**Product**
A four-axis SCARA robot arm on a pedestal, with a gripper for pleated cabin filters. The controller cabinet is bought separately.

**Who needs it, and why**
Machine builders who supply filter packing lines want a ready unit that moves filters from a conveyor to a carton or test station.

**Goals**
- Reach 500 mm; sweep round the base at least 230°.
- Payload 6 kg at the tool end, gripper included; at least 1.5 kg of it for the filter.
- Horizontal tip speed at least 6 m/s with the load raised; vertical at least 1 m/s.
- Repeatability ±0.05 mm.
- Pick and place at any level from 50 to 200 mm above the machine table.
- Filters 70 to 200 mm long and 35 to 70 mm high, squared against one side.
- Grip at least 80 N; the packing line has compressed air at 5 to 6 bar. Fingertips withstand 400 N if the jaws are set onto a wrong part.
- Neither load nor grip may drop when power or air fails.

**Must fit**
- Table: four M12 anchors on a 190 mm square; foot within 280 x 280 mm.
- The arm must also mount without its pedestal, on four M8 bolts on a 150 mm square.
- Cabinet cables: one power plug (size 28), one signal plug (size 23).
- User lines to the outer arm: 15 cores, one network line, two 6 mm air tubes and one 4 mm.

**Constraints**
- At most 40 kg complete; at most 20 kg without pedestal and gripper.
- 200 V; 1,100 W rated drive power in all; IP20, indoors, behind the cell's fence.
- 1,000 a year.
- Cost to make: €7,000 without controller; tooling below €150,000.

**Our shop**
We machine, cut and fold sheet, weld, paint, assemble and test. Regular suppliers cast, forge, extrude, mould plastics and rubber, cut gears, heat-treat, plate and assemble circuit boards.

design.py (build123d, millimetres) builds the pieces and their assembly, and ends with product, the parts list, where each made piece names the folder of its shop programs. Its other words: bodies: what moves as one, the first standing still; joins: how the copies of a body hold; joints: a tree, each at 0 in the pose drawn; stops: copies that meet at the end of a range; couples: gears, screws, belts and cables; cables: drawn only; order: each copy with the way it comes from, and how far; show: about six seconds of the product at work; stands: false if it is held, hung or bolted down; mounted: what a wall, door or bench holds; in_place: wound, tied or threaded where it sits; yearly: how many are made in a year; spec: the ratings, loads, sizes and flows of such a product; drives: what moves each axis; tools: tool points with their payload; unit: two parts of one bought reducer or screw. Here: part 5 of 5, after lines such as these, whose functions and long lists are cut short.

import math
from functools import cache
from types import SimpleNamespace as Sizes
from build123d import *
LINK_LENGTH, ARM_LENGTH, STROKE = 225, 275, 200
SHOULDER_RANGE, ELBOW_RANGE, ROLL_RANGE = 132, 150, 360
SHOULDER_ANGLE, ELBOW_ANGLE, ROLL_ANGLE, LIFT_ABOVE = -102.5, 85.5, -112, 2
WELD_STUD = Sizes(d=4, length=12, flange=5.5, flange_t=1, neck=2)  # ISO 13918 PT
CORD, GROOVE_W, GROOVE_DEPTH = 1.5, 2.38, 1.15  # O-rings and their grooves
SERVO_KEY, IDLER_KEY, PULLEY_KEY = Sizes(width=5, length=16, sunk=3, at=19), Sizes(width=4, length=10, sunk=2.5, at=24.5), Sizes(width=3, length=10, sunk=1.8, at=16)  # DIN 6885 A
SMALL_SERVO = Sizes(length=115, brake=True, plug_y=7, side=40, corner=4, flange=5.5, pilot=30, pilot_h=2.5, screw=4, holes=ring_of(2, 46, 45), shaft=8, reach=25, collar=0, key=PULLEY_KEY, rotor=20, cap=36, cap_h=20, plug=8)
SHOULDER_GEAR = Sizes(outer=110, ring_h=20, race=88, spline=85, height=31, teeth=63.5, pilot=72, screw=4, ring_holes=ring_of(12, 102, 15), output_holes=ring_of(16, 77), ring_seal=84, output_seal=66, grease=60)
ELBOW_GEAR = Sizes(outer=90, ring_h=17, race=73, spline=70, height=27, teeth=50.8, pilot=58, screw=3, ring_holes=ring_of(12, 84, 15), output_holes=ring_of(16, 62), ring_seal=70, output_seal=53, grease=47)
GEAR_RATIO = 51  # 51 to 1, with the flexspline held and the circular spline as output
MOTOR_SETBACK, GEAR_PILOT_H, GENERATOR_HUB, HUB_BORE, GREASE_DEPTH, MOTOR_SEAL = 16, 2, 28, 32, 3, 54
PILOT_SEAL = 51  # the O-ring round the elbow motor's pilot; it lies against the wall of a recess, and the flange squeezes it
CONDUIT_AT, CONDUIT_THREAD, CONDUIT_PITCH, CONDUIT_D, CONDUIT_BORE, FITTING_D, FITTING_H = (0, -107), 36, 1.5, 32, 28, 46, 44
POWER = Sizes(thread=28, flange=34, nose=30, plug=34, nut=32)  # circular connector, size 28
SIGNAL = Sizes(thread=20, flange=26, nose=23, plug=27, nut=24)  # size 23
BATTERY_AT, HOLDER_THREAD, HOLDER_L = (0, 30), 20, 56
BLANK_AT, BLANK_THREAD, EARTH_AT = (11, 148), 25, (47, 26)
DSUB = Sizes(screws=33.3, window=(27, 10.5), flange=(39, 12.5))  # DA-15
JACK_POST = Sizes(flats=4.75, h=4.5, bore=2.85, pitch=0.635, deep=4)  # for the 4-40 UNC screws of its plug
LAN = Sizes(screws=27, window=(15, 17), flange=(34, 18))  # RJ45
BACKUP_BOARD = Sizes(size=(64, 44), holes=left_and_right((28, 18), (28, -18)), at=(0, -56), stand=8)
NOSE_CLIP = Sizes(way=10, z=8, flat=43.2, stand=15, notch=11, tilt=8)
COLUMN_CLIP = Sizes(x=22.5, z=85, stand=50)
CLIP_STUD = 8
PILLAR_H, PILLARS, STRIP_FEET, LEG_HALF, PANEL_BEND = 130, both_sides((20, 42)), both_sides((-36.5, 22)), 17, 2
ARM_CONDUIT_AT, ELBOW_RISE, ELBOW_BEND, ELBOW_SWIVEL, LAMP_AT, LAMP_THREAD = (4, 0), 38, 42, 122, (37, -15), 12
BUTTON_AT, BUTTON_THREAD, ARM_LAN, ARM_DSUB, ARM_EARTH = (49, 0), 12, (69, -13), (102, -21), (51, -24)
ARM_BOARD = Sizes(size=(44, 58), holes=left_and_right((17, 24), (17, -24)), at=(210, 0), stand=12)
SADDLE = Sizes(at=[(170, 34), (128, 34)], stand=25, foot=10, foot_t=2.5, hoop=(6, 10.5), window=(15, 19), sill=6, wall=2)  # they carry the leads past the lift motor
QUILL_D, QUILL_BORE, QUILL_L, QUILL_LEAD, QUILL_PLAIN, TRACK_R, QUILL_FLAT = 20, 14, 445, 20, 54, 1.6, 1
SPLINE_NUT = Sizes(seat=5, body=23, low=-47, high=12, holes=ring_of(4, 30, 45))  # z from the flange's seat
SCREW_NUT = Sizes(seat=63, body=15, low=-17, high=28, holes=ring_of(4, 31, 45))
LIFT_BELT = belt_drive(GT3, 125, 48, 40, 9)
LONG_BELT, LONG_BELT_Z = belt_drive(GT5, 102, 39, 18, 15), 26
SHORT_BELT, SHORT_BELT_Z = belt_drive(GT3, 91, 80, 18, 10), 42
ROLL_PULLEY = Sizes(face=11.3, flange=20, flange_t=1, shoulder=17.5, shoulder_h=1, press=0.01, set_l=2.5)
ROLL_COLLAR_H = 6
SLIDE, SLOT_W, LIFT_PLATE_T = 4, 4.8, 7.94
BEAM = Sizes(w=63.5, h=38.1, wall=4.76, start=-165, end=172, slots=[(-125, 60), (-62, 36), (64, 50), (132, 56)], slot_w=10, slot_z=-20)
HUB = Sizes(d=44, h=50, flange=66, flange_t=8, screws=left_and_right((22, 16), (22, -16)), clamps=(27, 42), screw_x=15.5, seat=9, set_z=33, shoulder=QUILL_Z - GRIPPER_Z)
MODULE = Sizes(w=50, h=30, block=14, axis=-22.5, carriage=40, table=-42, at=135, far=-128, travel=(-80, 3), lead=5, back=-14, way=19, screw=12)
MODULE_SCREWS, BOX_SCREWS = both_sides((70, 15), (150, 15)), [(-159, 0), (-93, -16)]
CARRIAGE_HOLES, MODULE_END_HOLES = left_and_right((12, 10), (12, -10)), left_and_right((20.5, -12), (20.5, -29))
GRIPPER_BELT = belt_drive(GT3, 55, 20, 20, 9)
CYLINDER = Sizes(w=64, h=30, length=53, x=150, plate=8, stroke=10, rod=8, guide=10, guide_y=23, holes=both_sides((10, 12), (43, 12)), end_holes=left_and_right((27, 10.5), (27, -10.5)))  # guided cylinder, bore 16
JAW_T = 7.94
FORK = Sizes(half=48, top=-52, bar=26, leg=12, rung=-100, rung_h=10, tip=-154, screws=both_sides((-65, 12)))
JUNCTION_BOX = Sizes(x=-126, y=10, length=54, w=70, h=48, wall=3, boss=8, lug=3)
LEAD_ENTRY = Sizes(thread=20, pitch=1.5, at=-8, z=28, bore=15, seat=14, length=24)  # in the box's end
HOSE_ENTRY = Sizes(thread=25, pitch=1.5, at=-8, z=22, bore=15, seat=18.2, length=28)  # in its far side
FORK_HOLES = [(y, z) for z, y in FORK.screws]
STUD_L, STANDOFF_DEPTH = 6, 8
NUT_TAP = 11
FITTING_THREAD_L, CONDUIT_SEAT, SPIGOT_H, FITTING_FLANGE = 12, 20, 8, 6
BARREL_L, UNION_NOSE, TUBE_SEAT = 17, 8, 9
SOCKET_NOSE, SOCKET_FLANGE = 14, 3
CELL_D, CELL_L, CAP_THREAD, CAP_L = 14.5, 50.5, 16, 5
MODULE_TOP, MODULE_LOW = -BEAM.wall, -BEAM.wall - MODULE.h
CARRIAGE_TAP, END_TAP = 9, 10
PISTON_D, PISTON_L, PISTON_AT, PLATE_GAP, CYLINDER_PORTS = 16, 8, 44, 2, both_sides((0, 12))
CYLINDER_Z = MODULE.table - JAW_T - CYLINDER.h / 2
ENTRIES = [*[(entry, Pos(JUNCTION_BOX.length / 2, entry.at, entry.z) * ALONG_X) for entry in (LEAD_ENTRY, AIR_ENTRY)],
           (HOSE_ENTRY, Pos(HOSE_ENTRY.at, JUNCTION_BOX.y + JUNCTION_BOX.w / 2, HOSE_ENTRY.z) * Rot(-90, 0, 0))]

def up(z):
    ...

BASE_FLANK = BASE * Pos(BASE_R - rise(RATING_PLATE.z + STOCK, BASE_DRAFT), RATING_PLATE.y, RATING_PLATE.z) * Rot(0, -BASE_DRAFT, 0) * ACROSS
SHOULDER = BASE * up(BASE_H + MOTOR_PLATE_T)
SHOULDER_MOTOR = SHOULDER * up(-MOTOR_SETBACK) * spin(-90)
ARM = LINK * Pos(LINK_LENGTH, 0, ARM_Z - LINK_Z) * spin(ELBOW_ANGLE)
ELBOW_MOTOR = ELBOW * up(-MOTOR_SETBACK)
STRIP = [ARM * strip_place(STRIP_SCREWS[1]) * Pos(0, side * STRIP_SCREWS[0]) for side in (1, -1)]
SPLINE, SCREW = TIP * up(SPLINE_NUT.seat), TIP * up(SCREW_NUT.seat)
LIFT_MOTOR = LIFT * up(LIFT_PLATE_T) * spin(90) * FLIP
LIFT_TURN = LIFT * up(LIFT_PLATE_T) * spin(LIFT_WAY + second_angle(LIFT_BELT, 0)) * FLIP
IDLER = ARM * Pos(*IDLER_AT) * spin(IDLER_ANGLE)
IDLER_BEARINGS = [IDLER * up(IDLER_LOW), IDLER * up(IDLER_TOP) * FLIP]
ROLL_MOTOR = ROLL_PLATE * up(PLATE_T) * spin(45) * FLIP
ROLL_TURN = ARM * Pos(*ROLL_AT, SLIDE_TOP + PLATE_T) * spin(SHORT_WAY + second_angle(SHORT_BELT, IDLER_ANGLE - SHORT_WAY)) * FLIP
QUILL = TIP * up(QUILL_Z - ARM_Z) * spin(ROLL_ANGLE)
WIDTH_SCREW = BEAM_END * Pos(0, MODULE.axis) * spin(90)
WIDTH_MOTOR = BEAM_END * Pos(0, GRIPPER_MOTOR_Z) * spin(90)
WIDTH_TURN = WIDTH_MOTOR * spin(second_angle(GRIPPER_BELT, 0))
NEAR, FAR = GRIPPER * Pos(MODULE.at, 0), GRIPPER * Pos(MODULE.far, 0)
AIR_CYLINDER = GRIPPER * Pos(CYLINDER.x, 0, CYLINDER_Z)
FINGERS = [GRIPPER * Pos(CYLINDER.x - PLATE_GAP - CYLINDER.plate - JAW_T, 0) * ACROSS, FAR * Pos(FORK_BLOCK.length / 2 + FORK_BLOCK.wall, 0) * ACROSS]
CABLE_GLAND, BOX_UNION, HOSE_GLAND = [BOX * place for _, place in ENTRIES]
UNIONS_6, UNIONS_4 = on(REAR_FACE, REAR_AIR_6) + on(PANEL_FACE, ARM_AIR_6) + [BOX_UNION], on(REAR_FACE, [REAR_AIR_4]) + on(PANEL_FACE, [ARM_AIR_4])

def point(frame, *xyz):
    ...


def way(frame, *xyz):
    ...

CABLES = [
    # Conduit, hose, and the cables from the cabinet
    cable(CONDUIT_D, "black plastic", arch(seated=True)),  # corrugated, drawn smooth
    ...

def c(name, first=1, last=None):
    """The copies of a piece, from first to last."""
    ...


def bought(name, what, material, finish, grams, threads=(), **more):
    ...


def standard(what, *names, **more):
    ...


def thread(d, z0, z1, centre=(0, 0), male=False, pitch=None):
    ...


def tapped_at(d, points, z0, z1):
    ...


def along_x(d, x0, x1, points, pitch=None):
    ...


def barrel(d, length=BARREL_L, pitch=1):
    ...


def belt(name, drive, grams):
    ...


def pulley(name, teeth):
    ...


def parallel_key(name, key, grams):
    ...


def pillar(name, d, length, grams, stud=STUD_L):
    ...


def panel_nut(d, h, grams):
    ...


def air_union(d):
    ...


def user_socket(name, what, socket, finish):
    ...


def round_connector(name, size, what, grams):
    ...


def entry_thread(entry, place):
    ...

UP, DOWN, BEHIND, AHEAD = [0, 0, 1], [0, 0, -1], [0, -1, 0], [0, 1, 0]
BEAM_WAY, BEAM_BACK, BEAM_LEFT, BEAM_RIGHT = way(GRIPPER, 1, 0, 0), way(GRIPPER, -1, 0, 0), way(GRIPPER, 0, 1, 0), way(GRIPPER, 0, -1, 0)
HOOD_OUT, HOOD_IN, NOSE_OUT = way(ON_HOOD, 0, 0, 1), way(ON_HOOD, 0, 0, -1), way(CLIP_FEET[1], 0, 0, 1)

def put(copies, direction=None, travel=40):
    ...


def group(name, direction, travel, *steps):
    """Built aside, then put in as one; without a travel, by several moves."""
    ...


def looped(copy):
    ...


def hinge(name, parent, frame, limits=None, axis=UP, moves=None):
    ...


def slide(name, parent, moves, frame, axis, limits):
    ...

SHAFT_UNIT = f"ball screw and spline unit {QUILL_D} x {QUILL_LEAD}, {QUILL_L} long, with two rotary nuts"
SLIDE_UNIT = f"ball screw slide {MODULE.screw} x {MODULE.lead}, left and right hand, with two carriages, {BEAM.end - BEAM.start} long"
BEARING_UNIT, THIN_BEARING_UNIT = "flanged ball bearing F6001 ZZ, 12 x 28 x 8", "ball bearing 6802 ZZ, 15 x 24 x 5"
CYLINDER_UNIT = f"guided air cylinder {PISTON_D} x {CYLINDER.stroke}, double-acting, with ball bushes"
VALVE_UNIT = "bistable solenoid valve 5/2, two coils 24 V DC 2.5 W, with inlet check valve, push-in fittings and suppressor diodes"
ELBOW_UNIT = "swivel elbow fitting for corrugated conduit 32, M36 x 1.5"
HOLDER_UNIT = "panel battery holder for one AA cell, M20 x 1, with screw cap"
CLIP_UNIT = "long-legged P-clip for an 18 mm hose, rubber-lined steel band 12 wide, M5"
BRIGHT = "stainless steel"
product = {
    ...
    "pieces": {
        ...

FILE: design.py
        **bought("Spline nut", SHAFT_UNIT, "hardened steel", "bright steel", 330, tapped_at(4, SPLINE_NUT.holes, SPLINE_NUT.high, SPLINE_NUT.high - NUT_TAP)),
        **bought("Screw nut", SHAFT_UNIT, "hardened steel", "bright steel", 260, tapped_at(4, SCREW_NUT.holes, SCREW_NUT.low, SCREW_NUT.low + NUT_TAP)),
        **bought("Idler bearing outer ring", BEARING_UNIT, "bearing steel", "bright steel", 15), **bought("Idler bearing inner ring", BEARING_UNIT, "bearing steel", "bright steel", 9),
        **bought("Bearing spacer", "steel spacer sleeve 12.2 x 17 x 25", "steel", "bright steel", 21),
        **bought("Idler washer", "washer DIN 7349 M5, 5.3 x 15 x 2, 200 HV", "steel", "zinc steel", 2.4),
        **bought("Roll bearing outer ring", THIN_BEARING_UNIT, "bearing steel", "bright steel", 4.5), **bought("Roll bearing inner ring", THIN_BEARING_UNIT, "bearing steel", "bright steel", 2.9),
        **bought("Roll collar", "set collar 8 x 20 x 6, M3", "steel", "blackened steel", 12, along_x(3, -SMALL_SERVO.shaft / 2, -ROLL_PULLEY.flange / 2, [(0, ROLL_COLLAR_H / 2)])),
        **belt("Lift belt", LIFT_BELT, 8), **belt("Long roll belt", LONG_BELT, 21), **belt("Short roll belt", SHORT_BELT, 6), **belt("Width belt", GRIPPER_BELT, 3),
        **pulley("Width pulley", GRIPPER_BELT.first),
        **bought("Lift pulley", f"timing pulley GT, 3 mm pitch, {LIFT_BELT.second} teeth, two flanges, bore 14 with keyway", "aluminium 7075", "aluminium", 36),
        **parallel_key("Motor key", SERVO_KEY, 2.9), **parallel_key("Idler key", IDLER_KEY, 1.2), **parallel_key("Pulley key", PULLEY_KEY, 0.7),
        **{f"O-ring {d}": {"bought": f"ORING {d}x{CORD}", "material": "rubber NBR"} for d in (MOTOR_SEAL, SHOULDER_GEAR.ring_seal, SHOULDER_GEAR.output_seal, PILOT_SEAL, ELBOW_GEAR.ring_seal, ELBOW_GEAR.output_seal)},
        **bought("Elbow dust seal", "V-ring seal for a 90 mm shaft, thin section", "rubber NBR", "black rubber", 7),
        **bought("Stop buffer", "urethane buffer ring 15 x 22 x 10", "TPU", "black rubber", 2.4), **bought("Collar buffer", "urethane buffer ring 19.5 x 28 x 8", "TPU", "black rubber", 2.5),
        **bought("Nut buffer", "urethane spring tube 20.6 x 30 x 25", "TPU", "black rubber", 11),
        # Fittings and sockets
        **bought("Conduit gland", "straight fitting for corrugated conduit 32, M36 x 1.5", "PA6", "black plastic", 45, [barrel(CONDUIT_THREAD, FITTING_THREAD_L, CONDUIT_PITCH)]),
        **bought("Conduit socket", ELBOW_UNIT, "PA6", "black plastic", 16, [barrel(CONDUIT_THREAD, FITTING_THREAD_L, CONDUIT_PITCH)]), **bought("Conduit elbow", ELBOW_UNIT, "PA6", "black plastic", 48),
        **bought("Conduit locknut", "locknut M36 x 1.5", "PA6", "black plastic", 5, [thread(CONDUIT_THREAD, 0, 6, pitch=CONDUIT_PITCH)]),
        **round_connector("Power", POWER, "size 28, 16 contacts for 0.75-2.5 mm2 and a leading earth, 500 V, 13 A", 70), **round_connector("Signal", SIGNAL, "size 23, 26 pins, 60 V, 2 A", 45),
        **bought("Cell holder", HOLDER_UNIT, "PA6", "black plastic", 10, [barrel(HOLDER_THREAD, 10), thread(CAP_THREAD, SOCKET_FLANGE, SOCKET_FLANGE - CAP_L - 2, pitch=1)]),
        **bought("Cell holder cap", HOLDER_UNIT, "PA6", "black plastic", 4, [barrel(CAP_THREAD, CAP_L)]),
        **bought("Backup cell", "primary cell ER14505, AA, 3.6 V, 2.4 Ah", "steel", "purple plastic", 18),
        **bought("Blanking plug", "blanking plug M25 x 1.5", "stainless steel", "stainless steel", 20, [barrel(BLANK_THREAD, 7, 1.5)]),
        **bought("Ring nut", "slotted ring nut M25 x 1.5", "brass, nickel-plated", "nickel", 8, [thread(BLANK_THREAD, 0, 4, pitch=1.5)]),
        **bought("Earth terminal", "bare crimp ring terminal M4, 1.5-2.5 mm2", "copper, tinned", "tin", 0.8), **bought("Earth washer", "spring lock washer M4, DIN 127 B, 4.1 x 7.6 x 0.9", "steel", "zinc steel", 0.2),
        **bought("Earth stud", "weld stud ISO 13918 PT M4 x 12", "stainless steel", "stainless steel", 1.2, [thread(WELD_STUD.d, WELD_STUD.neck, WELD_STUD.length, male=True)]),
        **bought("Jack post", "D-sub jack post, 4-40 UNC, with M3 x 6 stud", "brass, nickel-plated", "nickel", 1,
                 [thread(3, 0, -STUD_L, male=True), thread(JACK_POST.bore, JACK_POST.h, JACK_POST.h - JACK_POST.deep, pitch=JACK_POST.pitch)]),
        **bought("Wire saddle", "screw-mount wire saddle 15 x 19, M4", "PA6", "white plastic", 1.2),
        **bought("Hose saddle", "screw-mount tie saddle with a cradle for an 18 mm hose, M4", "PA6", "white plastic", 2), **bought("Hose saddle washer", "washer ISO 7093 M4, 4.3 x 12 x 1", "steel", "zinc steel", 0.8),
        **bought("Hose tie", "nylon cable tie 4.8 wide, 120 long", "PA6", "black plastic", 0.8), **bought("Conduit tie", "nylon cable tie 4.8 wide, 190 long, drawn round conduit and hose", "PA6", "black plastic", 1.2),
        **bought("Hose clip", CLIP_UNIT, "zinc steel", "zinc steel", 7.3), **bought("Hose clip liner", CLIP_UNIT, "rubber", "black rubber", 1.9, flexible=True),
        **pillar("Column standoff", 5, COLUMN_CLIP.stand, 21, CLIP_STUD), **pillar("Nose standoff", 5, NOSE_CLIP.stand, 6.5, CLIP_STUD),
        **bought("Rating plate", "self-adhesive aluminium rating plate 96 x 58 x 0.5", "aluminium", "aluminium", 7.5),
        **air_union(6), **air_union(4), **panel_nut(28, 4, 9), **panel_nut(20, 4, 6), **panel_nut(14, 3, 2), **panel_nut(12, 3, 1.5),
        **user_socket("User socket", "D-sub socket, 15 pins, rear mount, 1 A", DSUB, "nickel"), **user_socket("Network socket", "RJ45 panel socket, shielded, rear mount", LAN, "black plastic"),
        **bought("Lamp", "panel signal lamp 12 mm, LED, 24 V DC, yellow dome", "PC", "#f2e21c plastic", 8, [barrel(LAMP_THREAD)]),
        **bought("Brake release button", "momentary push button M12 x 1, 24 V 2 A, with leads", "stainless steel", "stainless steel", 9, [barrel(BUTTON_THREAD)]),
        **pillar("Panel pillar", 4, PILLAR_H, 43), **pillar("Lift pillar", 4, SADDLE.stand, 8), **pillar("Board pillar", 3, ARM_BOARD.stand, 2.5),
        **bought("Board spacer", "brass spacer M3 x 8, tapped through", "brass", "brass", 1.4, [thread(3, BACKUP_BOARD.stand, 0)]),
        # Gripper
        **bought("Width slide rail", SLIDE_UNIT, "aluminium", "black anodised aluminium", 680, tapped_at(5, HUB.screws, MODULE_TOP, MODULE.back) + tapped_at(4, MODULE_SCREWS + BOX_SCREWS, MODULE_TOP, MODULE.back)
                 + along_x(4, BEAM.end, BEAM.end - END_TAP, MODULE_END_HOLES)),
        **bought("Width slide screw", SLIDE_UNIT, "hardened steel", "bright steel", 260),
        **bought("Width slide carriage", SLIDE_UNIT, "aluminium", "dark grey paint", 130, tapped_at(4, CARRIAGE_HOLES, MODULE.table, MODULE.table + CARRIAGE_TAP)),
        **bought("Grip cylinder", CYLINDER_UNIT, "aluminium", "aluminium", 230, along_x(5, CYLINDER.length, CYLINDER.length - 5, [(y, z) for z, y in CYLINDER_PORTS])
                 + along_x(4, CYLINDER.length, CYLINDER.length - END_TAP, CYLINDER.end_holes)),
        **bought("Grip cylinder slide", CYLINDER_UNIT, "steel", "bright steel", 150, along_x(4, -PLATE_GAP - CYLINDER.plate, -PLATE_GAP, [(y, z - CYLINDER_Z) for y, z in FORK_HOLES])),
        **bought("Throttle", "elbow speed controller M5, 4 mm tube", "PBT", "white plastic", 7, [thread(5, 0, -4, male=True)]),
        **bought("Valve", VALVE_UNIT, "aluminium", "aluminium", 70), **bought("Valve coil", VALVE_UNIT, "PBT", "black plastic", 45),
        **bought("Junction box", "die-cast junction box 70 x 54 x 48, entries M14, M20 and M25, with terminals and earth screw", "aluminium", "light grey paint", 175,
                 [entry_thread(*pair) for pair in ENTRIES]),
        **bought("Hose gland", "hose gland M25 x 1.5 for an 18 mm hose, with strain relief", "PA6", "black plastic", 14, [barrel(HOSE_ENTRY.thread, JUNCTION_BOX.boss, HOSE_ENTRY.pitch)]),
        **bought("Cable gland", "multiple cable gland M20 x 1.5", "PA6", "white plastic", 8, [barrel(LEAD_ENTRY.thread, JUNCTION_BOX.boss, LEAD_ENTRY.pitch)]),
        # Screws. Those of the gears, the motors, all that turns, the stops, the hose clips and the gripper go in with medium thread lock.
        # Only the belt cover's have a nylon patch instead, since thread lock can crack PC-ABS.
        **standard("ISO4762 M10x16", "Pedestal screw"), **standard("ISO4762 M8x25", "Foot bolt", finish="blackened steel"), **standard("ISO4762 M10x16", "Stop screw", finish="blackened steel"),
        **standard("ISO4762 M5x20", "Hub clamp screw", "Hub flange screw"), **standard("ISO4762 M5x16", "Motor screw M5"), **standard("ISO4762 M5x12", "End screw"), **standard("ISO4762 M5x10", "Idler screw"),
        **standard("ISO4762 M4x40", "Shoulder ring screw", "Cylinder screw"), **standard("ISO4762 M4x35", "Shoulder output screw"),
        **standard("ISO4762 M4x16", "Spline flange screw", "Bracket screw", "Pulley screw", "Collar screw", "Motor bracket screw", "Box screw", "Lift plate screw", "Block screw", "Finger screw"),
        **standard("ISO4762 M4x12", "Screw flange screw", "Slide screw", "Rail screw"),
        **standard("ISO4762 M4x10", "Motor screw M4", "Roll plate screw"), **standard("ISO4762 M4x8", "Idler housing screw"),
        **standard("ISO4762 M3x30", "Elbow output screw", "Valve screw"), **standard("ISO4762 M3x25", "Elbow ring screw"),
        **standard("ISO7380 M4x10", "Cover screw", "Guide screw, thread lock", finish=BRIGHT), **standard("ISO7380 M4x8", "Connector plate screw", "Earth screw", "Panel screw", "Cover panel screw", "Saddle screw", finish=BRIGHT),
        **standard("ISO7380 M5x8", "Clip screw"), **standard("ISO7089 M5", "Clip washer"), **standard("ISO7380 M4x12", "Hose saddle screw"), **standard("ISO10511 M4", "Hose saddle nut"),
        **standard("ISO7380 M3x8", "Nut cover screw", "Belt cover screw", finish=BRIGHT), **standard("ISO7380 M3x6", "Board screw", "Socket screw", finish=BRIGHT),
        **standard("ISO10642 M4x16", "Cylinder plate screw"), **standard("ISO10642 M3x8", "Bottom screw", "Shoulder lid screw", "Link lid screw", finish=BRIGHT), **standard("ISO10642 M3x6", "Spacer screw"),
        **standard("ISO4026 M5x12", "Hub set screw"), **standard("ISO4026 M3x4", "Pulley set screw"), **standard("ISO4026 M3x2.5", "Roll pulley screw"),
        **standard("ISO2338 6x16", "Foot dowel"), **standard("ISO2338 4x12", "Hub dowel"),
        **bought("Foot diamond pin", "diamond locating pin 6 x 16, press-in shank p6", "hardened steel", "bright steel", 2.8),
        **bought("Hub diamond pin", "diamond locating pin 4 x 12, press-in shank p6", "hardened steel", "bright steel", 1),
        **standard("ISO7089 M8", "Foot washer"), **standard("ISO7089 M4", "Slide washer"), **standard("ISO4032 M4", "Earth nut"), **standard("CLINCH M4", "Clinch nut"),
    },
    "bodies": {
        "base": ["Base housing-1"],
        "shoulder rotor": ["Shoulder motor rotor-1", "Motor key-1", "Shoulder wave generator-1", "End washer-1", "End screw-1"],
        "link": ["Inner link-1", "Shoulder circular spline-1", "Elbow circular spline-1", "O-ring 66-1", "O-ring 53-1", "Shoulder lid-1", "Link lid-1", "Stop buffer-1", *c("Stop screw", 3, 4),
                 *c("Shoulder output screw", 1, 16), *c("Elbow output screw", 1, 16), *c("Shoulder lid screw", 1, 4), *c("Link lid screw", 1, 6), *c("Conduit tie", 2, 3)],
        "arm": ["Arm frame-1", "Elbow flexspline-1", "O-ring 51-1", "O-ring 70-1", "Elbow dust seal-1", *c("Elbow ring screw", 1, 12), "Elbow motor-1", *c("Motor screw M5", 5, 12), *c("Stop buffer", 2, 3), *c("Stop screw", 5, 6),
                "Spline nut bearing-1", "Screw nut bearing-1", *c("Spline flange screw", 1, 6), *c("Screw flange screw", 1, 6), "Nut bracket-1", *c("Bracket screw", 1, 4),
                "Servo motor-1", *c("Motor screw M4", 1, 2), "Lift motor-1", "Lift motor plate-1", *c("Lift plate screw", 1, 4), *c("Lift pillar", 1, 2), *c("Wire saddle", 1, 2), *c("Saddle screw", 1, 2),
                "Roll carrier-1", "Idler housing-1", *c("Idler housing screw", 1, 4), *c("Idler bearing outer ring", 1, 2), "Roll motor mount-1", "Roll bearing outer ring-1", *c("Slide washer", 1, 10), *c("Slide screw", 1, 4), *c("Roll plate screw", 1, 2),
                "Lift belt-1", "Long roll belt-1", "Short roll belt-1", "Arm board-1", *c("Board pillar", 1, 4), *c("Board screw", 5, 8),
                "User panel-1", *c("Clinch nut", 1, 6), *c("Panel pillar", 1, 2), *c("Panel screw", 1, 4), "Lamp-1", "Brake release button-1", "Conduit socket-1", "Conduit elbow-1", "Conduit locknut-1", "Lead grommet-2",
                "Earth screw-1", "Earth terminal-4", "Earth washer-4", "Earth nut-4",
                "Hose saddle-1", "Hose tie-1", "Hose saddle screw-1", "Hose saddle washer-1", "Hose saddle nut-1", "Nose standoff-1", "Hose clip-2", "Hose clip liner-2", "Clip washer-2", "Clip screw-2",
                *c("Air union 6", 3, 4), *c("Air union 6 collar", 3, 4), "Air union 4-2", "Air union 4 collar-2", *c("Panel nut M14", 3, 4), *c("Panel nut M12", 2, 4),
                "User socket-2", "Network socket-2", *c("Socket screw", 3, 4), *c("Jack post", 3, 4), "Arm cover-1", *c("Cover screw", 1, 4), *c("Cover panel screw", 1, 6), "Nut cover-1", *c("Nut cover screw", 1, 3)],
        "elbow rotor": ["Elbow motor rotor-1", "Motor key-2", "Elbow wave generator-1", "End washer-2", "End screw-2"],
        "screw nut": ["Screw nut-1", "Nut buffer-1", "Screw pulley-1", *c("Pulley screw", 5, 8)],
        "lift rotor": ["Lift motor rotor-1", "Motor key-3", "Lift pulley-1", "End washer-3", "End screw-3"],
        "spline nut": ["Spline nut-1", "Spline pulley-1", *c("Pulley screw", 1, 4)],
        "idler": ["Idler shaft-1", "Idler key-1", "Idler pulley-1", *c("Idler bearing inner ring", 1, 2), "Bearing spacer-1", "Idler washer-1", "Pinion flange-1", *c("Idler screw", 1, 2)],
        "roll rotor": ["Servo motor rotor-1", "Pulley key-1", "Roll pulley-1", "Roll pulley screw-1", "Roll collar-1", "Pulley set screw-1", "Roll bearing inner ring-1"],
        "shaft": ["Screw-spline shaft-1", *c("Stop collar", 1, 2), *c("Collar screw", 1, 2), *c("Collar buffer", 1, 2), "Gripper hub-1", *c("Hub clamp screw", 1, 2), "Hub set screw-1", *c("Hub flange screw", 1, 4),
                  "Hub dowel-1", "Hub diamond pin-1", "Gripper beam-1", "Width slide rail-1", *c("Rail screw", 1, 4), "Gripper motor bracket-1", *c("Slide washer", 11, 14), *c("Motor bracket screw", 1, 4), "Servo motor-2", *c("Motor screw M4", 3, 4), "Width belt-1", "Belt cover-1", *c("Belt cover screw", 1, 2),
                  "Side guide-1", *c("Guide screw, thread lock", 1, 2), "Valve-1", *c("Valve coil", 1, 2), *c("Valve screw", 1, 2), "Junction box-1", *c("Box screw", 1, 2), "Hose gland-1", "Cable gland-1",
                  "Air union 6-5", "Air union 6 collar-5"],
        "width screw": ["Width slide screw-1", "Pulley key-2", "Width pulley-1", "Pulley set screw-2"],

        "width rotor": ["Servo motor rotor-2", "Pulley key-3", "Width pulley-2", "Pulley set screw-3"],
        "near carriage": ["Width slide carriage-1", "Cylinder plate-1", *c("Cylinder plate screw", 1, 4), "Grip cylinder-1", *c("Cylinder screw", 1, 4), *c("Throttle", 1, 2)],
        "near jaw": ["Grip cylinder slide-1", "Gripper finger-1", *c("Finger screw", 1, 2)],
        "far jaw": ["Width slide carriage-2", "Finger block-1", *c("Block screw", 1, 4), "Gripper finger-2", *c("Finger screw", 3, 4)],
    },
    "joins": [
        ["Pedestal foot-1", "Pedestal column-1", "weld"], ["Pedestal top-1", "Pedestal column-1", "weld"],  # MAG fillets
        ["Connector niche-1", "Connector plate-1", "weld"],  # TIG stitches
        ["Earth stud-1", "Connector plate-1", "weld"], *[[stud, "Connector niche-1", "weld"] for stud in c("Earth stud", 2, 3)],  # stud welds
        *[[f"{where} {pin}-{k}", plate, "press"] for plate, where, k in (("Pedestal top-1", "Foot", 1), ("Mounting plate-1", "Foot", 2), ("Gripper hub-1", "Hub", 1)) for pin in ("dowel", "diamond pin")],
        ["Nut buffer-1", "Screw nut-1", "glue"], ["Hose tie-1", "Hose saddle-1", "linked"],
        *[[nut, "User panel-1", "press"] for nut in c("Clinch nut", 1, 6)], ["Roll bearing inner ring-1", "Roll pulley-1", "press"],
        *[[collar, "Screw-spline shaft-1", "clamp"] for collar in [*c("Stop collar", 1, 2), "Gripper hub-1"]],
        *[[buffer, "Screw-spline shaft-1", "press"] for buffer in c("Collar buffer", 1, 2)],
        *[[buffer, screw, "press"] for buffer, screw in zip(c("Stop buffer", 1, 3), c("Stop screw", 4, 6))], ["Elbow dust seal-1", "Elbow flexspline-1", "press"],
        ["Power plug-1", "Power socket-1", "snap"], ["Signal plug-1", "Signal socket-1", "snap"], ["Rating plate-1", "Base housing-1", "glue"],
        ["Lead grommet-1", "Conduit gland-1", "press"], ["Lead grommet-2", "Conduit socket-1", "press"],
    ],
    # The ranges are the robot's own. The controller keeps the long gripper clear of base and pedestal, and the roll within what the hose allows; those zones are left out
    "joints": [
        hinge("shoulder", "base", SHOULDER, [-SHOULDER_RANGE - SHOULDER_ANGLE, SHOULDER_RANGE - SHOULDER_ANGLE], moves="link"),
        hinge("elbow", "link", ARM, [-ELBOW_RANGE - ELBOW_ANGLE, ELBOW_RANGE - ELBOW_ANGLE], moves="arm"),
        hinge("roll", "arm", SPLINE, [-ROLL_RANGE - ROLL_ANGLE, ROLL_RANGE - ROLL_ANGLE], moves="spline nut"),
        slide("lift", "spline nut", "shaft", SPLINE, UP, [LIFT_ABOVE - STROKE, LIFT_ABOVE]),
        slide("width", "shaft", "near carriage", NEAR * up(MODULE.axis), BEAM_WAY, list(MODULE.travel)),
        slide("far jaw", "shaft", "far jaw", FAR * up(MODULE.axis), BEAM_BACK, list(MODULE.travel)),
        slide("grip", "near carriage", "near jaw", AIR_CYLINDER, BEAM_BACK, [0, CYLINDER.stroke]),
        hinge("shoulder rotor", "base", SHOULDER_MOTOR), hinge("elbow rotor", "arm", ELBOW_MOTOR), hinge("screw nut", "arm", SCREW), hinge("lift rotor", "arm", LIFT_MOTOR),
        hinge("idler", "arm", IDLER_BEARINGS[0]), hinge("roll rotor", "arm", ROLL_MOTOR), hinge("width screw", "shaft", WIDTH_SCREW, axis=BEAM_WAY), hinge("width rotor", "shaft", WIDTH_MOTOR, axis=BEAM_WAY),
    ],
    # Shoulder and elbow meet their buffers just past the ends of their ranges, so only the lift's stops are listed
    "stops": [
        {"joint": "lift", "at": LIFT_ABOVE, "between": ["Collar buffer-1", "Spline nut-1"]},
        {"joint": "lift", "at": LIFT_ABOVE - STROKE, "between": ["Collar buffer-2", "Nut buffer-1"]},
    ],
    "couples": [
        {"follows": "shoulder rotor", "drive": "shoulder", "ratio": GEAR_RATIO, "between": ["Shoulder wave generator-1", "Shoulder circular spline-1"], "unit": True},
        {"follows": "elbow rotor", "drive": "elbow", "ratio": -GEAR_RATIO, "between": ["Elbow wave generator-1", "Elbow circular spline-1"], "unit": True},
        # The screw nut also turns one to one with the roll, or the shaft would screw itself up or down; a couple takes one drive
        {"follows": "screw nut", "drive": "lift", "ratio": -360 / QUILL_LEAD, "between": ["Screw nut-1", "Screw-spline shaft-1"], "unit": True},
        {"follows": "lift rotor", "drive": "screw nut", "between": ["Lift pulley-1", "Screw pulley-1"], "belt": "Lift belt-1"},
        {"follows": "idler", "drive": "roll", "between": ["Idler shaft-1", "Spline pulley-1"], "belt": "Long roll belt-1"},
        {"follows": "roll rotor", "drive": "idler", "between": ["Roll pulley-1", "Idler pulley-1"], "belt": "Short roll belt-1"},
        {"follows": "width screw", "drive": "width", "ratio": -360 / MODULE.lead, "between": ["Width slide screw-1", "Width slide carriage-1"], "unit": True},
        {"follows": "far jaw", "drive": "width screw", "ratio": -MODULE.lead / 360, "between": ["Width slide carriage-2", "Width slide screw-1"], "unit": True},
        {"follows": "width rotor", "drive": "width screw", "between": ["Width pulley-2", "Width pulley-1"], "belt": "Width belt-1"},
    ],
    # Shoulder and elbow are rated by their gears. The lift's motor gives 0.64 N m and the 150 W ones 0.48, and three times that at their peaks; the controller keeps lift and roll to the peaks below.
    # Both nuts are braked, so the shaft can neither sink nor screw itself down: the lift's brake holds 480 N, and the roll's 4.6 N m against the 0.2 of the load. The width's holds 300 N a finger.
    # The speeds are peaks within a move; the lift's nut bears 1300 mm/s for long runs. The cylinder's forces are those at 5 and 6 bar.
    "drives": [
        {"joint": "shoulder", "by": ["Shoulder motor-1", "Shoulder motor rotor-1"], "rated": 39, "peak": 98, "speed": 420, "brake": False},
        {"joint": "elbow", "by": ["Elbow motor-1", "Elbow motor rotor-1"], "rated": 25, "peak": 56, "speed": 720, "brake": False},
        {"joint": "lift", "by": ["Lift motor-1", "Lift motor rotor-1"], "rated": 200, "peak": 450, "speed": 1600, "brake": True, "with": "roll"},
        {"joint": "roll", "by": ["Servo motor-1", "Servo motor rotor-1"], "rated": 4.5, "peak": 12, "speed": 2000, "brake": True},
        {"joint": "width", "by": ["Servo motor-2", "Servo motor rotor-2"], "rated": 250, "peak": 400, "speed": 200, "brake": True},
        {"joint": "grip", "by": ["Grip cylinder-1", "Grip cylinder slide-1"], "rated": 100, "peak": 118, "speed": 200, "brake": False},
    ],
    # The 6 kg of the shaft's rating include this gripper
    "tools": [{"on": "Screw-spline shaft-1", "at": point(QUILL, 0, 0, 0), "payload_kg": 6}],
    # Electrics. The cabinet (200-240 V, 1.1 kVA) holds the inverters, the 24 V supply, the fuses and the two-channel stop circuit. A stop is of category 1: the drives brake the axes,
    # the brakes close, and only then is the torque taken off. If the supply fails, the brakes close at once and relays short the motors' windings.
    # Motor rails, 3 x 200 V from one inverter each, by the power socket (13 A a contact) and 0.75 mm2 cores: shoulder 2.6 A (8.1 peak), elbow and lift 1.6 A (4.9), roll 1.3 A (4.0).
    # Earth: the power socket's 16 contacts take the four motors' phases and earth cores, one each. From its leading earth 1.5 mm2 goes to a welded stud on the niche,
    # and from a second stud to the user panel. The stud outside is the installer's alone, and so is the screw in the mounting plate, which bonds the pedestal.
    # 5 V, 0.8 A, and one RS-485 pair for each of the four encoders: signal socket, backup board, then the shoulder's encoder, or the trunk and the arm board for the other three.
    # 3.6 V, 0.2 mA: the cell keeps the encoders' turn counts, through the backup board's diodes and its 100 ohms against a short.
    # 24 V, 1 A, by the trunk to the arm board: the brakes of lift (0.36 A) and roll (0.3 A) from the cabinet's brake relay or from the release button, and the lamp (15 mA) from its own output.
    # The coils discharge through a 30 V suppressor on that board, with no freewheel diode, so the brakes close in 20 ms.
    # User lines from connector plate to user panel: 15 cores at 0.5 A, one network cable, two 6 mm tubes and one 4 mm tube at 6 bar.
    # The hose brings the gripper's servo (3 x 200 V, 1.3 A, 5 V encoder, brake 24 V 0.3 A), valve coils (24 V, 0.1 A), earth and air (6 bar) from the cell's cabinet to the junction box.
    # The valve stays as it was last switched and its check valve traps the air, so the grip outlasts a stop.
    "cables": CABLES,
    # The leads are drawn through conduit and grommets before their plugs are crimped on, and go in with the panels; the order lists no cables
    "order": [
        put("Pedestal foot-1"), put("Pedestal column-1", UP), put("Pedestal top-1", UP), put(["Foot dowel-1", "Foot diamond pin-1"], UP), put("Mounting plate-1", UP), put(c("Pedestal screw", 1, 4), UP),
        put(["Foot dowel-2", "Foot diamond pin-2"], UP),
        *group("base", UP, 60,
               put("Base housing-1"), put("Rating plate-1", way(BASE_FLANK, 0, 0, 1)),
               *group("shoulder drive", UP, 130,
                      put("Shoulder motor plate-1"), put("O-ring 54-1", DOWN), put(["Shoulder motor-1", "Shoulder motor rotor-1"], DOWN, 60), put(c("Motor screw M5", 1, 4), DOWN, 120), put("Motor key-1", way(SHOULDER_MOTOR, 1, 0, 0), 6),
                      put("O-ring 84-1", UP)),
               # Each flexspline is bolted down first; its oval wave generator then goes in from the open, toothed end
               put(["Shoulder flexspline-1", "Shoulder circular spline-1"], UP, 50), put(c("Shoulder ring screw", 1, 12), UP, 60),
               put("Shoulder wave generator-1", UP, 50), put("End washer-1", UP), put("End screw-1", UP), put(c("Stop screw", 1, 2), UP), put("Conduit gland-1", UP), put("Lead grommet-1", DOWN),
               *group("bottom", DOWN, 40,
                      put("Bottom plate-1"), put(c("Board spacer", 1, 4), UP), put(c("Spacer screw", 1, 4), DOWN), put("Backup board-1", UP), put(c("Board screw", 1, 4), UP)),
               put(c("Bottom screw", 1, 6), DOWN),
               *group("connector plate", BEHIND, 120,
                      put("Connector plate-1"), put("Connector niche-1", AHEAD), put("Earth stud-1", BEHIND), put(c("Earth stud", 2, 3), AHEAD),
                      put(["Power socket-1", "Signal socket-1", "Cell holder-1"], BEHIND, 120), put(["Panel nut M28-1", *c("Panel nut M20", 1, 2)], AHEAD, 70),
                      put("Backup cell-1", BEHIND, 120), put("Cell holder cap-1", BEHIND, 70),
                      put([*c("Air union 6", 1, 2), *c("Air union 6 collar", 1, 2), "Air union 4-1", "Air union 4 collar-1", "Blanking plug-1"], BEHIND),
                      put([*c("Panel nut M14", 1, 2), "Panel nut M12-1", "Ring nut-1"], AHEAD), put(["User socket-1", "Network socket-1"], AHEAD), put([*c("Socket screw", 1, 2), *c("Jack post", 1, 2)], BEHIND),
                      put(c("Earth terminal", 2, 3), AHEAD), put(c("Earth washer", 2, 3), AHEAD), put(c("Earth nut", 2, 3), AHEAD)),
               put(c("Connector plate screw", 1, 6), BEHIND)),
        put(c("Foot washer", 1, 4), UP), put(c("Foot bolt", 1, 4), UP),
        *group("link", UP, 60,
               put("Inner link-1"), put("Stop screw-4", DOWN), put("Stop buffer-1", DOWN), put("Stop screw-3", UP), put("O-ring 66-1", DOWN), put("O-ring 53-1", UP)),
        put(c("Shoulder output screw", 1, 16), UP, 60), put("Shoulder lid-1", UP), put(c("Shoulder lid screw", 1, 4), UP),
        *group("arm", UP, 80,
               put("Arm frame-1"), put("O-ring 51-1", UP), *group("elbow motor", UP, 90, put(["Elbow motor-1", "Elbow motor rotor-1"]), put("Motor key-2", way(ELBOW_MOTOR, 1, 0, 0), 6)), put(c("Motor screw M5", 5, 8), UP, 100),
               put("O-ring 70-1", DOWN), put(["Elbow flexspline-1", "Elbow circular spline-1"], DOWN, 50), put(c("Elbow ring screw", 1, 12), DOWN),
               put("Elbow wave generator-1", DOWN, 50), put("End washer-2", DOWN), put("End screw-2", DOWN), put("Elbow dust seal-1", DOWN),
               put(c("Stop screw", 5, 6), DOWN), put(c("Stop buffer", 2, 3), DOWN),
               # Both nuts go in on their maker's transfer sleeves, which keep the balls in. The shaft follows from below, track end first, and pushes the sleeves out; they are not drawn
               put(["Spline nut bearing-1", "Spline nut-1"], UP, 110), put(c("Spline flange screw", 1, 6), UP, 70), put("Spline pulley-1", UP, 50), put(c("Pulley screw", 1, 4), UP, 50),
               # The roll drive comes down at the slack end of its slots, and is then drawn back
               *group("roll drive", [[round(SLIDE / 2 * v, 3) for v in way(ARM, 1, 0, 0)], [0, 0, 80]], None,
                      put("Roll carrier-1"), put("Idler housing-1", UP), put(c("Idler housing screw", 1, 4), UP),
                      put(["Idler bearing outer ring-1", "Idler bearing inner ring-1"], DOWN), put("Bearing spacer-1", UP, 50), put(["Idler bearing outer ring-2", "Idler bearing inner ring-2"], UP),
                      put("Roll motor mount-1", UP), put(c("Slide washer", 9, 10), UP), put(c("Roll plate screw", 1, 2), UP),
                      # The short belt is laid into the mount's window first; motor and pulley then come into it from both sides
                      looped("Short roll belt-1"),
                      *group("roll motor", UP, 50, put(["Servo motor-1", "Servo motor rotor-1"]), put("Roll collar-1", DOWN), put("Pulley set screw-1", way(ROLL_TURN, -1, 0, 0), 20),
                             put("Pulley key-1", way(ROLL_TURN, 1, 0, 0), 6)),
                      put(c("Motor screw M4", 1, 2), UP, 120),
                      *group("roll pulley", DOWN, 40, put("Roll pulley-1"), put(["Roll bearing outer ring-1", "Roll bearing inner ring-1"], DOWN)),
                      put("Roll pulley screw-1", way(ROLL_TURN, -1, 0, 0), 20),
                      *group("idler", DOWN, 60,
                             put("Idler shaft-1"), put("Idler key-1", way(IDLER, 1, 0, 0), 10), put("Idler pulley-1", UP, 60), put("Pinion flange-1", DOWN), put("Idler screw-2", DOWN)),
                      put("Idler washer-1", UP), put("Idler screw-1", UP)),
               looped("Long roll belt-1"), put(c("Slide washer", 5, 8), UP), put(c("Slide screw", 1, 4), UP),
               *group("lift drive", UP, 60,
                      put("Lift motor plate-1"), put(c("Lift pillar", 1, 2), UP), put(c("Wire saddle", 1, 2), UP), put(c("Saddle screw", 1, 2), UP),
                      put(["Lift motor-1", "Lift motor rotor-1"], UP), put(c("Motor screw M5", 9, 12), UP, 110), put("Motor key-3", way(LIFT_TURN, 1, 0, 0), 6),
                      put("Lift pulley-1", DOWN), put("End washer-3", DOWN), put("End screw-3", DOWN),
                      *group("screw nut", way(ARM, 1, 0, 0), 40,
                             put("Nut bracket-1"), put(["Screw nut bearing-1", "Screw nut-1"], UP), put(c("Screw flange screw", 1, 6), UP), put("Nut buffer-1", UP),
                             put("Screw pulley-1", DOWN), put(c("Pulley screw", 5, 8), DOWN)),
                      looped("Lift belt-1")),
               # The bracket's screws are run in loose, and tightened once the shaft has been run through its stroke; the lift belt is tensioned after that
               put(c("Bracket screw", 1, 4), UP, 70), put(c("Slide washer", 1, 4), UP), put(c("Lift plate screw", 1, 4), UP),
               put(c("Board pillar", 1, 4), UP), put("Arm board-1", UP), put(c("Board screw", 5, 8), UP),
               put("Screw-spline shaft-1", DOWN, 400), put("Nut cover-1", DOWN, 110), put(c("Nut cover screw", 1, 3), DOWN),
               put("Collar buffer-1", DOWN, 70), put("Stop collar-1", DOWN, 70), put("Collar screw-1", BEAM_LEFT), put("Collar buffer-2", UP), put("Stop collar-2", UP), put("Collar screw-2", BEAM_LEFT)),
        put(c("Elbow output screw", 1, 16), DOWN, 70), put("Link lid-1", DOWN, 8), put(c("Link lid screw", 1, 6), DOWN, 10),
        put(c("Panel pillar", 1, 2), UP),
        *group("user panel", UP, 160,
               put("User panel-1"), put(c("Clinch nut", 1, 4), DOWN), put(c("Clinch nut", 5, 6), way(STRIP[0], 0, 0, -1), 20),
               put([*c("Air union 6", 3, 4), *c("Air union 6 collar", 3, 4), "Air union 4-2", "Air union 4 collar-2", "Lamp-1", "Brake release button-1", "Conduit socket-1"], UP),
               put([*c("Panel nut M14", 3, 4), *c("Panel nut M12", 2, 4), "Conduit locknut-1"], DOWN), put(["User socket-2", "Network socket-2"], DOWN), put([*c("Socket screw", 3, 4), *c("Jack post", 3, 4)], UP),
               put("Lead grommet-2", DOWN), put("Earth screw-1", UP), put("Earth terminal-4", DOWN), put("Earth washer-4", DOWN), put("Earth nut-4", DOWN)),
        put(c("Panel screw", 1, 4), UP), put("Conduit elbow-1", UP),
        *group("cover", UP, 350,
               put("Arm cover-1"), put("Hose saddle-1", HOOD_OUT), put("Hose saddle screw-1", HOOD_OUT), put("Hose saddle washer-1", HOOD_IN, 15), put("Hose saddle nut-1", HOOD_IN, 15)),
        put(c("Cover screw", 1, 4), UP, 150), put(c("Cover panel screw", 1, 4), UP), put(c("Cover panel screw", 5, 6), way(STRIP[0], 0, 0, 1)),
        *group("gripper", DOWN, 50,
               put("Gripper beam-1"), put(["Width slide rail-1", "Width slide screw-1", *c("Width slide carriage", 1, 2)], DOWN, 50), put(c("Rail screw", 1, 4), UP),
               put("Junction box-1", UP), put(c("Box screw", 1, 2), UP, 70), put(["Air union 6-5", "Air union 6 collar-5"], BEAM_WAY), put("Cable gland-1", BEAM_WAY), put("Hose gland-1", BEAM_LEFT),
               *group("hub", UP, 40, put("Gripper hub-1"), put(["Hub dowel-1", "Hub diamond pin-1"], DOWN)), put(c("Hub flange screw", 1, 4), UP, 70),
               *group("width motor", BEAM_WAY, 120, put("Gripper motor bracket-1"), put(["Servo motor-2", "Servo motor rotor-2"], BEAM_BACK), put(c("Motor screw M4", 3, 4), BEAM_BACK, 120)),
               *[put(copy, BEAM_WAY) for pair in zip(c("Slide washer", 11, 14), c("Motor bracket screw", 1, 4)) for copy in pair],
               put("Pulley key-2", UP, 6), put("Pulley key-3", way(WIDTH_TURN, 1, 0, 0), 6),
               *group("width belt", BEAM_WAY, 40, put(c("Width pulley", 1, 2)), looped("Width belt-1")),
               put("Pulley set screw-2", BEAM_RIGHT, 20), put("Pulley set screw-3", way(WIDTH_TURN, 0, 1, 0), 20),
               put("Belt cover-1", BEAM_WAY), put(c("Belt cover screw", 1, 2), BEAM_WAY),
               put("Cylinder plate-1", DOWN), put(c("Cylinder plate screw", 1, 4), DOWN), put(["Grip cylinder-1", "Grip cylinder slide-1"], DOWN), put(c("Cylinder screw", 1, 4), DOWN, 50), put(c("Throttle", 1, 2), BEAM_WAY),
               put("Gripper finger-1", DOWN), put(c("Finger screw", 1, 2), BEAM_BACK), put("Finger block-1", DOWN), put(c("Block screw", 1, 4), DOWN), put("Gripper finger-2", BEAM_WAY), put(c("Finger screw", 3, 4), BEAM_WAY),
               put("Side guide-1", BEAM_RIGHT), put(c("Guide screw, thread lock", 1, 2), BEAM_RIGHT), put(["Valve-1", *c("Valve coil", 1, 2)], BEAM_LEFT), put(c("Valve screw", 1, 2), BEAM_LEFT, 50)),
        put("Hub set screw-1", BEAM_LEFT), put(c("Hub clamp screw", 1, 2), BEAM_LEFT),
        put("Earth terminal-5", UP), put("Earth washer-5", UP), put("Earth screw-2", UP),
        put(["Power plug-1", "Signal plug-1"], BEHIND, 70), put("Earth terminal-1", BEHIND), put("Earth washer-1", BEHIND), put("Earth nut-1", BEHIND),
        # The hose is clipped and tied last, from the gripper back
        put("Nose standoff-1", NOSE_OUT), put(["Hose clip-2", "Hose clip liner-2"], NOSE_OUT), put("Clip washer-2", NOSE_OUT), put("Clip screw-2", NOSE_OUT),
        {"put": ["Hose tie-1", *c("Conduit tie", 1, 3)], "in_place": "tied"},
        put("Column standoff-1", BEHIND), put(["Hose clip-1", "Hose clip liner-1"], BEHIND), put("Clip washer-1", BEHIND), put("Clip screw-1", BEHIND),
    ],
    "show": [
        {"move": {"lift": -150, "width": -30}, "seconds": 1.0},
        {"move": {"grip": CYLINDER.stroke}, "seconds": 0.3},
        {"move": {"lift": 0}, "seconds": 0.7},
        {"move": {"shoulder": 70, "elbow": -50, "roll": 90}, "seconds": 1.3},
        {"move": {"lift": -150}, "seconds": 0.7},
        {"move": {"grip": 0}, "seconds": 0.3},
        {"move": {"lift": 0}, "seconds": 0.6},
        {"move": {"shoulder": 0, "elbow": 0, "roll": 0, "width": 0}, "seconds": 1.3},
    ],
    "stands": False,
    "mounted": ["Pedestal foot-1"],
    # An estimate: the robot weighs 17 kg, the gripper 4 kg, pedestal and plate 13 kg
    "spec": {
        "grams": 34000, "volts": 200, "watts": 1100, "ip": 20,  # the cell's fence guards the arm
        "mates": [["Base housing-1", "holes 150"]],
        # The width drive's peak, against a part between the fingertips
        "loads": [{"on": f"Gripper finger-{k}", "newtons": 400, "way": outward, "at": point(finger, 0, FORK.tip + 3, JAW_T / 2)} for k, finger, outward in zip((1, 2), FINGERS, (BEAM_WAY, BEAM_BACK))],
        # One user line, through its union at each end, and the gripper's air through the junction box's union; the tubes are among the cables
        "flows": [{"of": "air", "bar": 6, "in": point(union, 0, 0, UNION_NOSE - 2), "out": point(union, 0, 0, 2 - BARREL_L), "bore": 3.5} for union in (UNIONS_6[0], UNIONS_6[2], BOX_UNION)],
    },
}
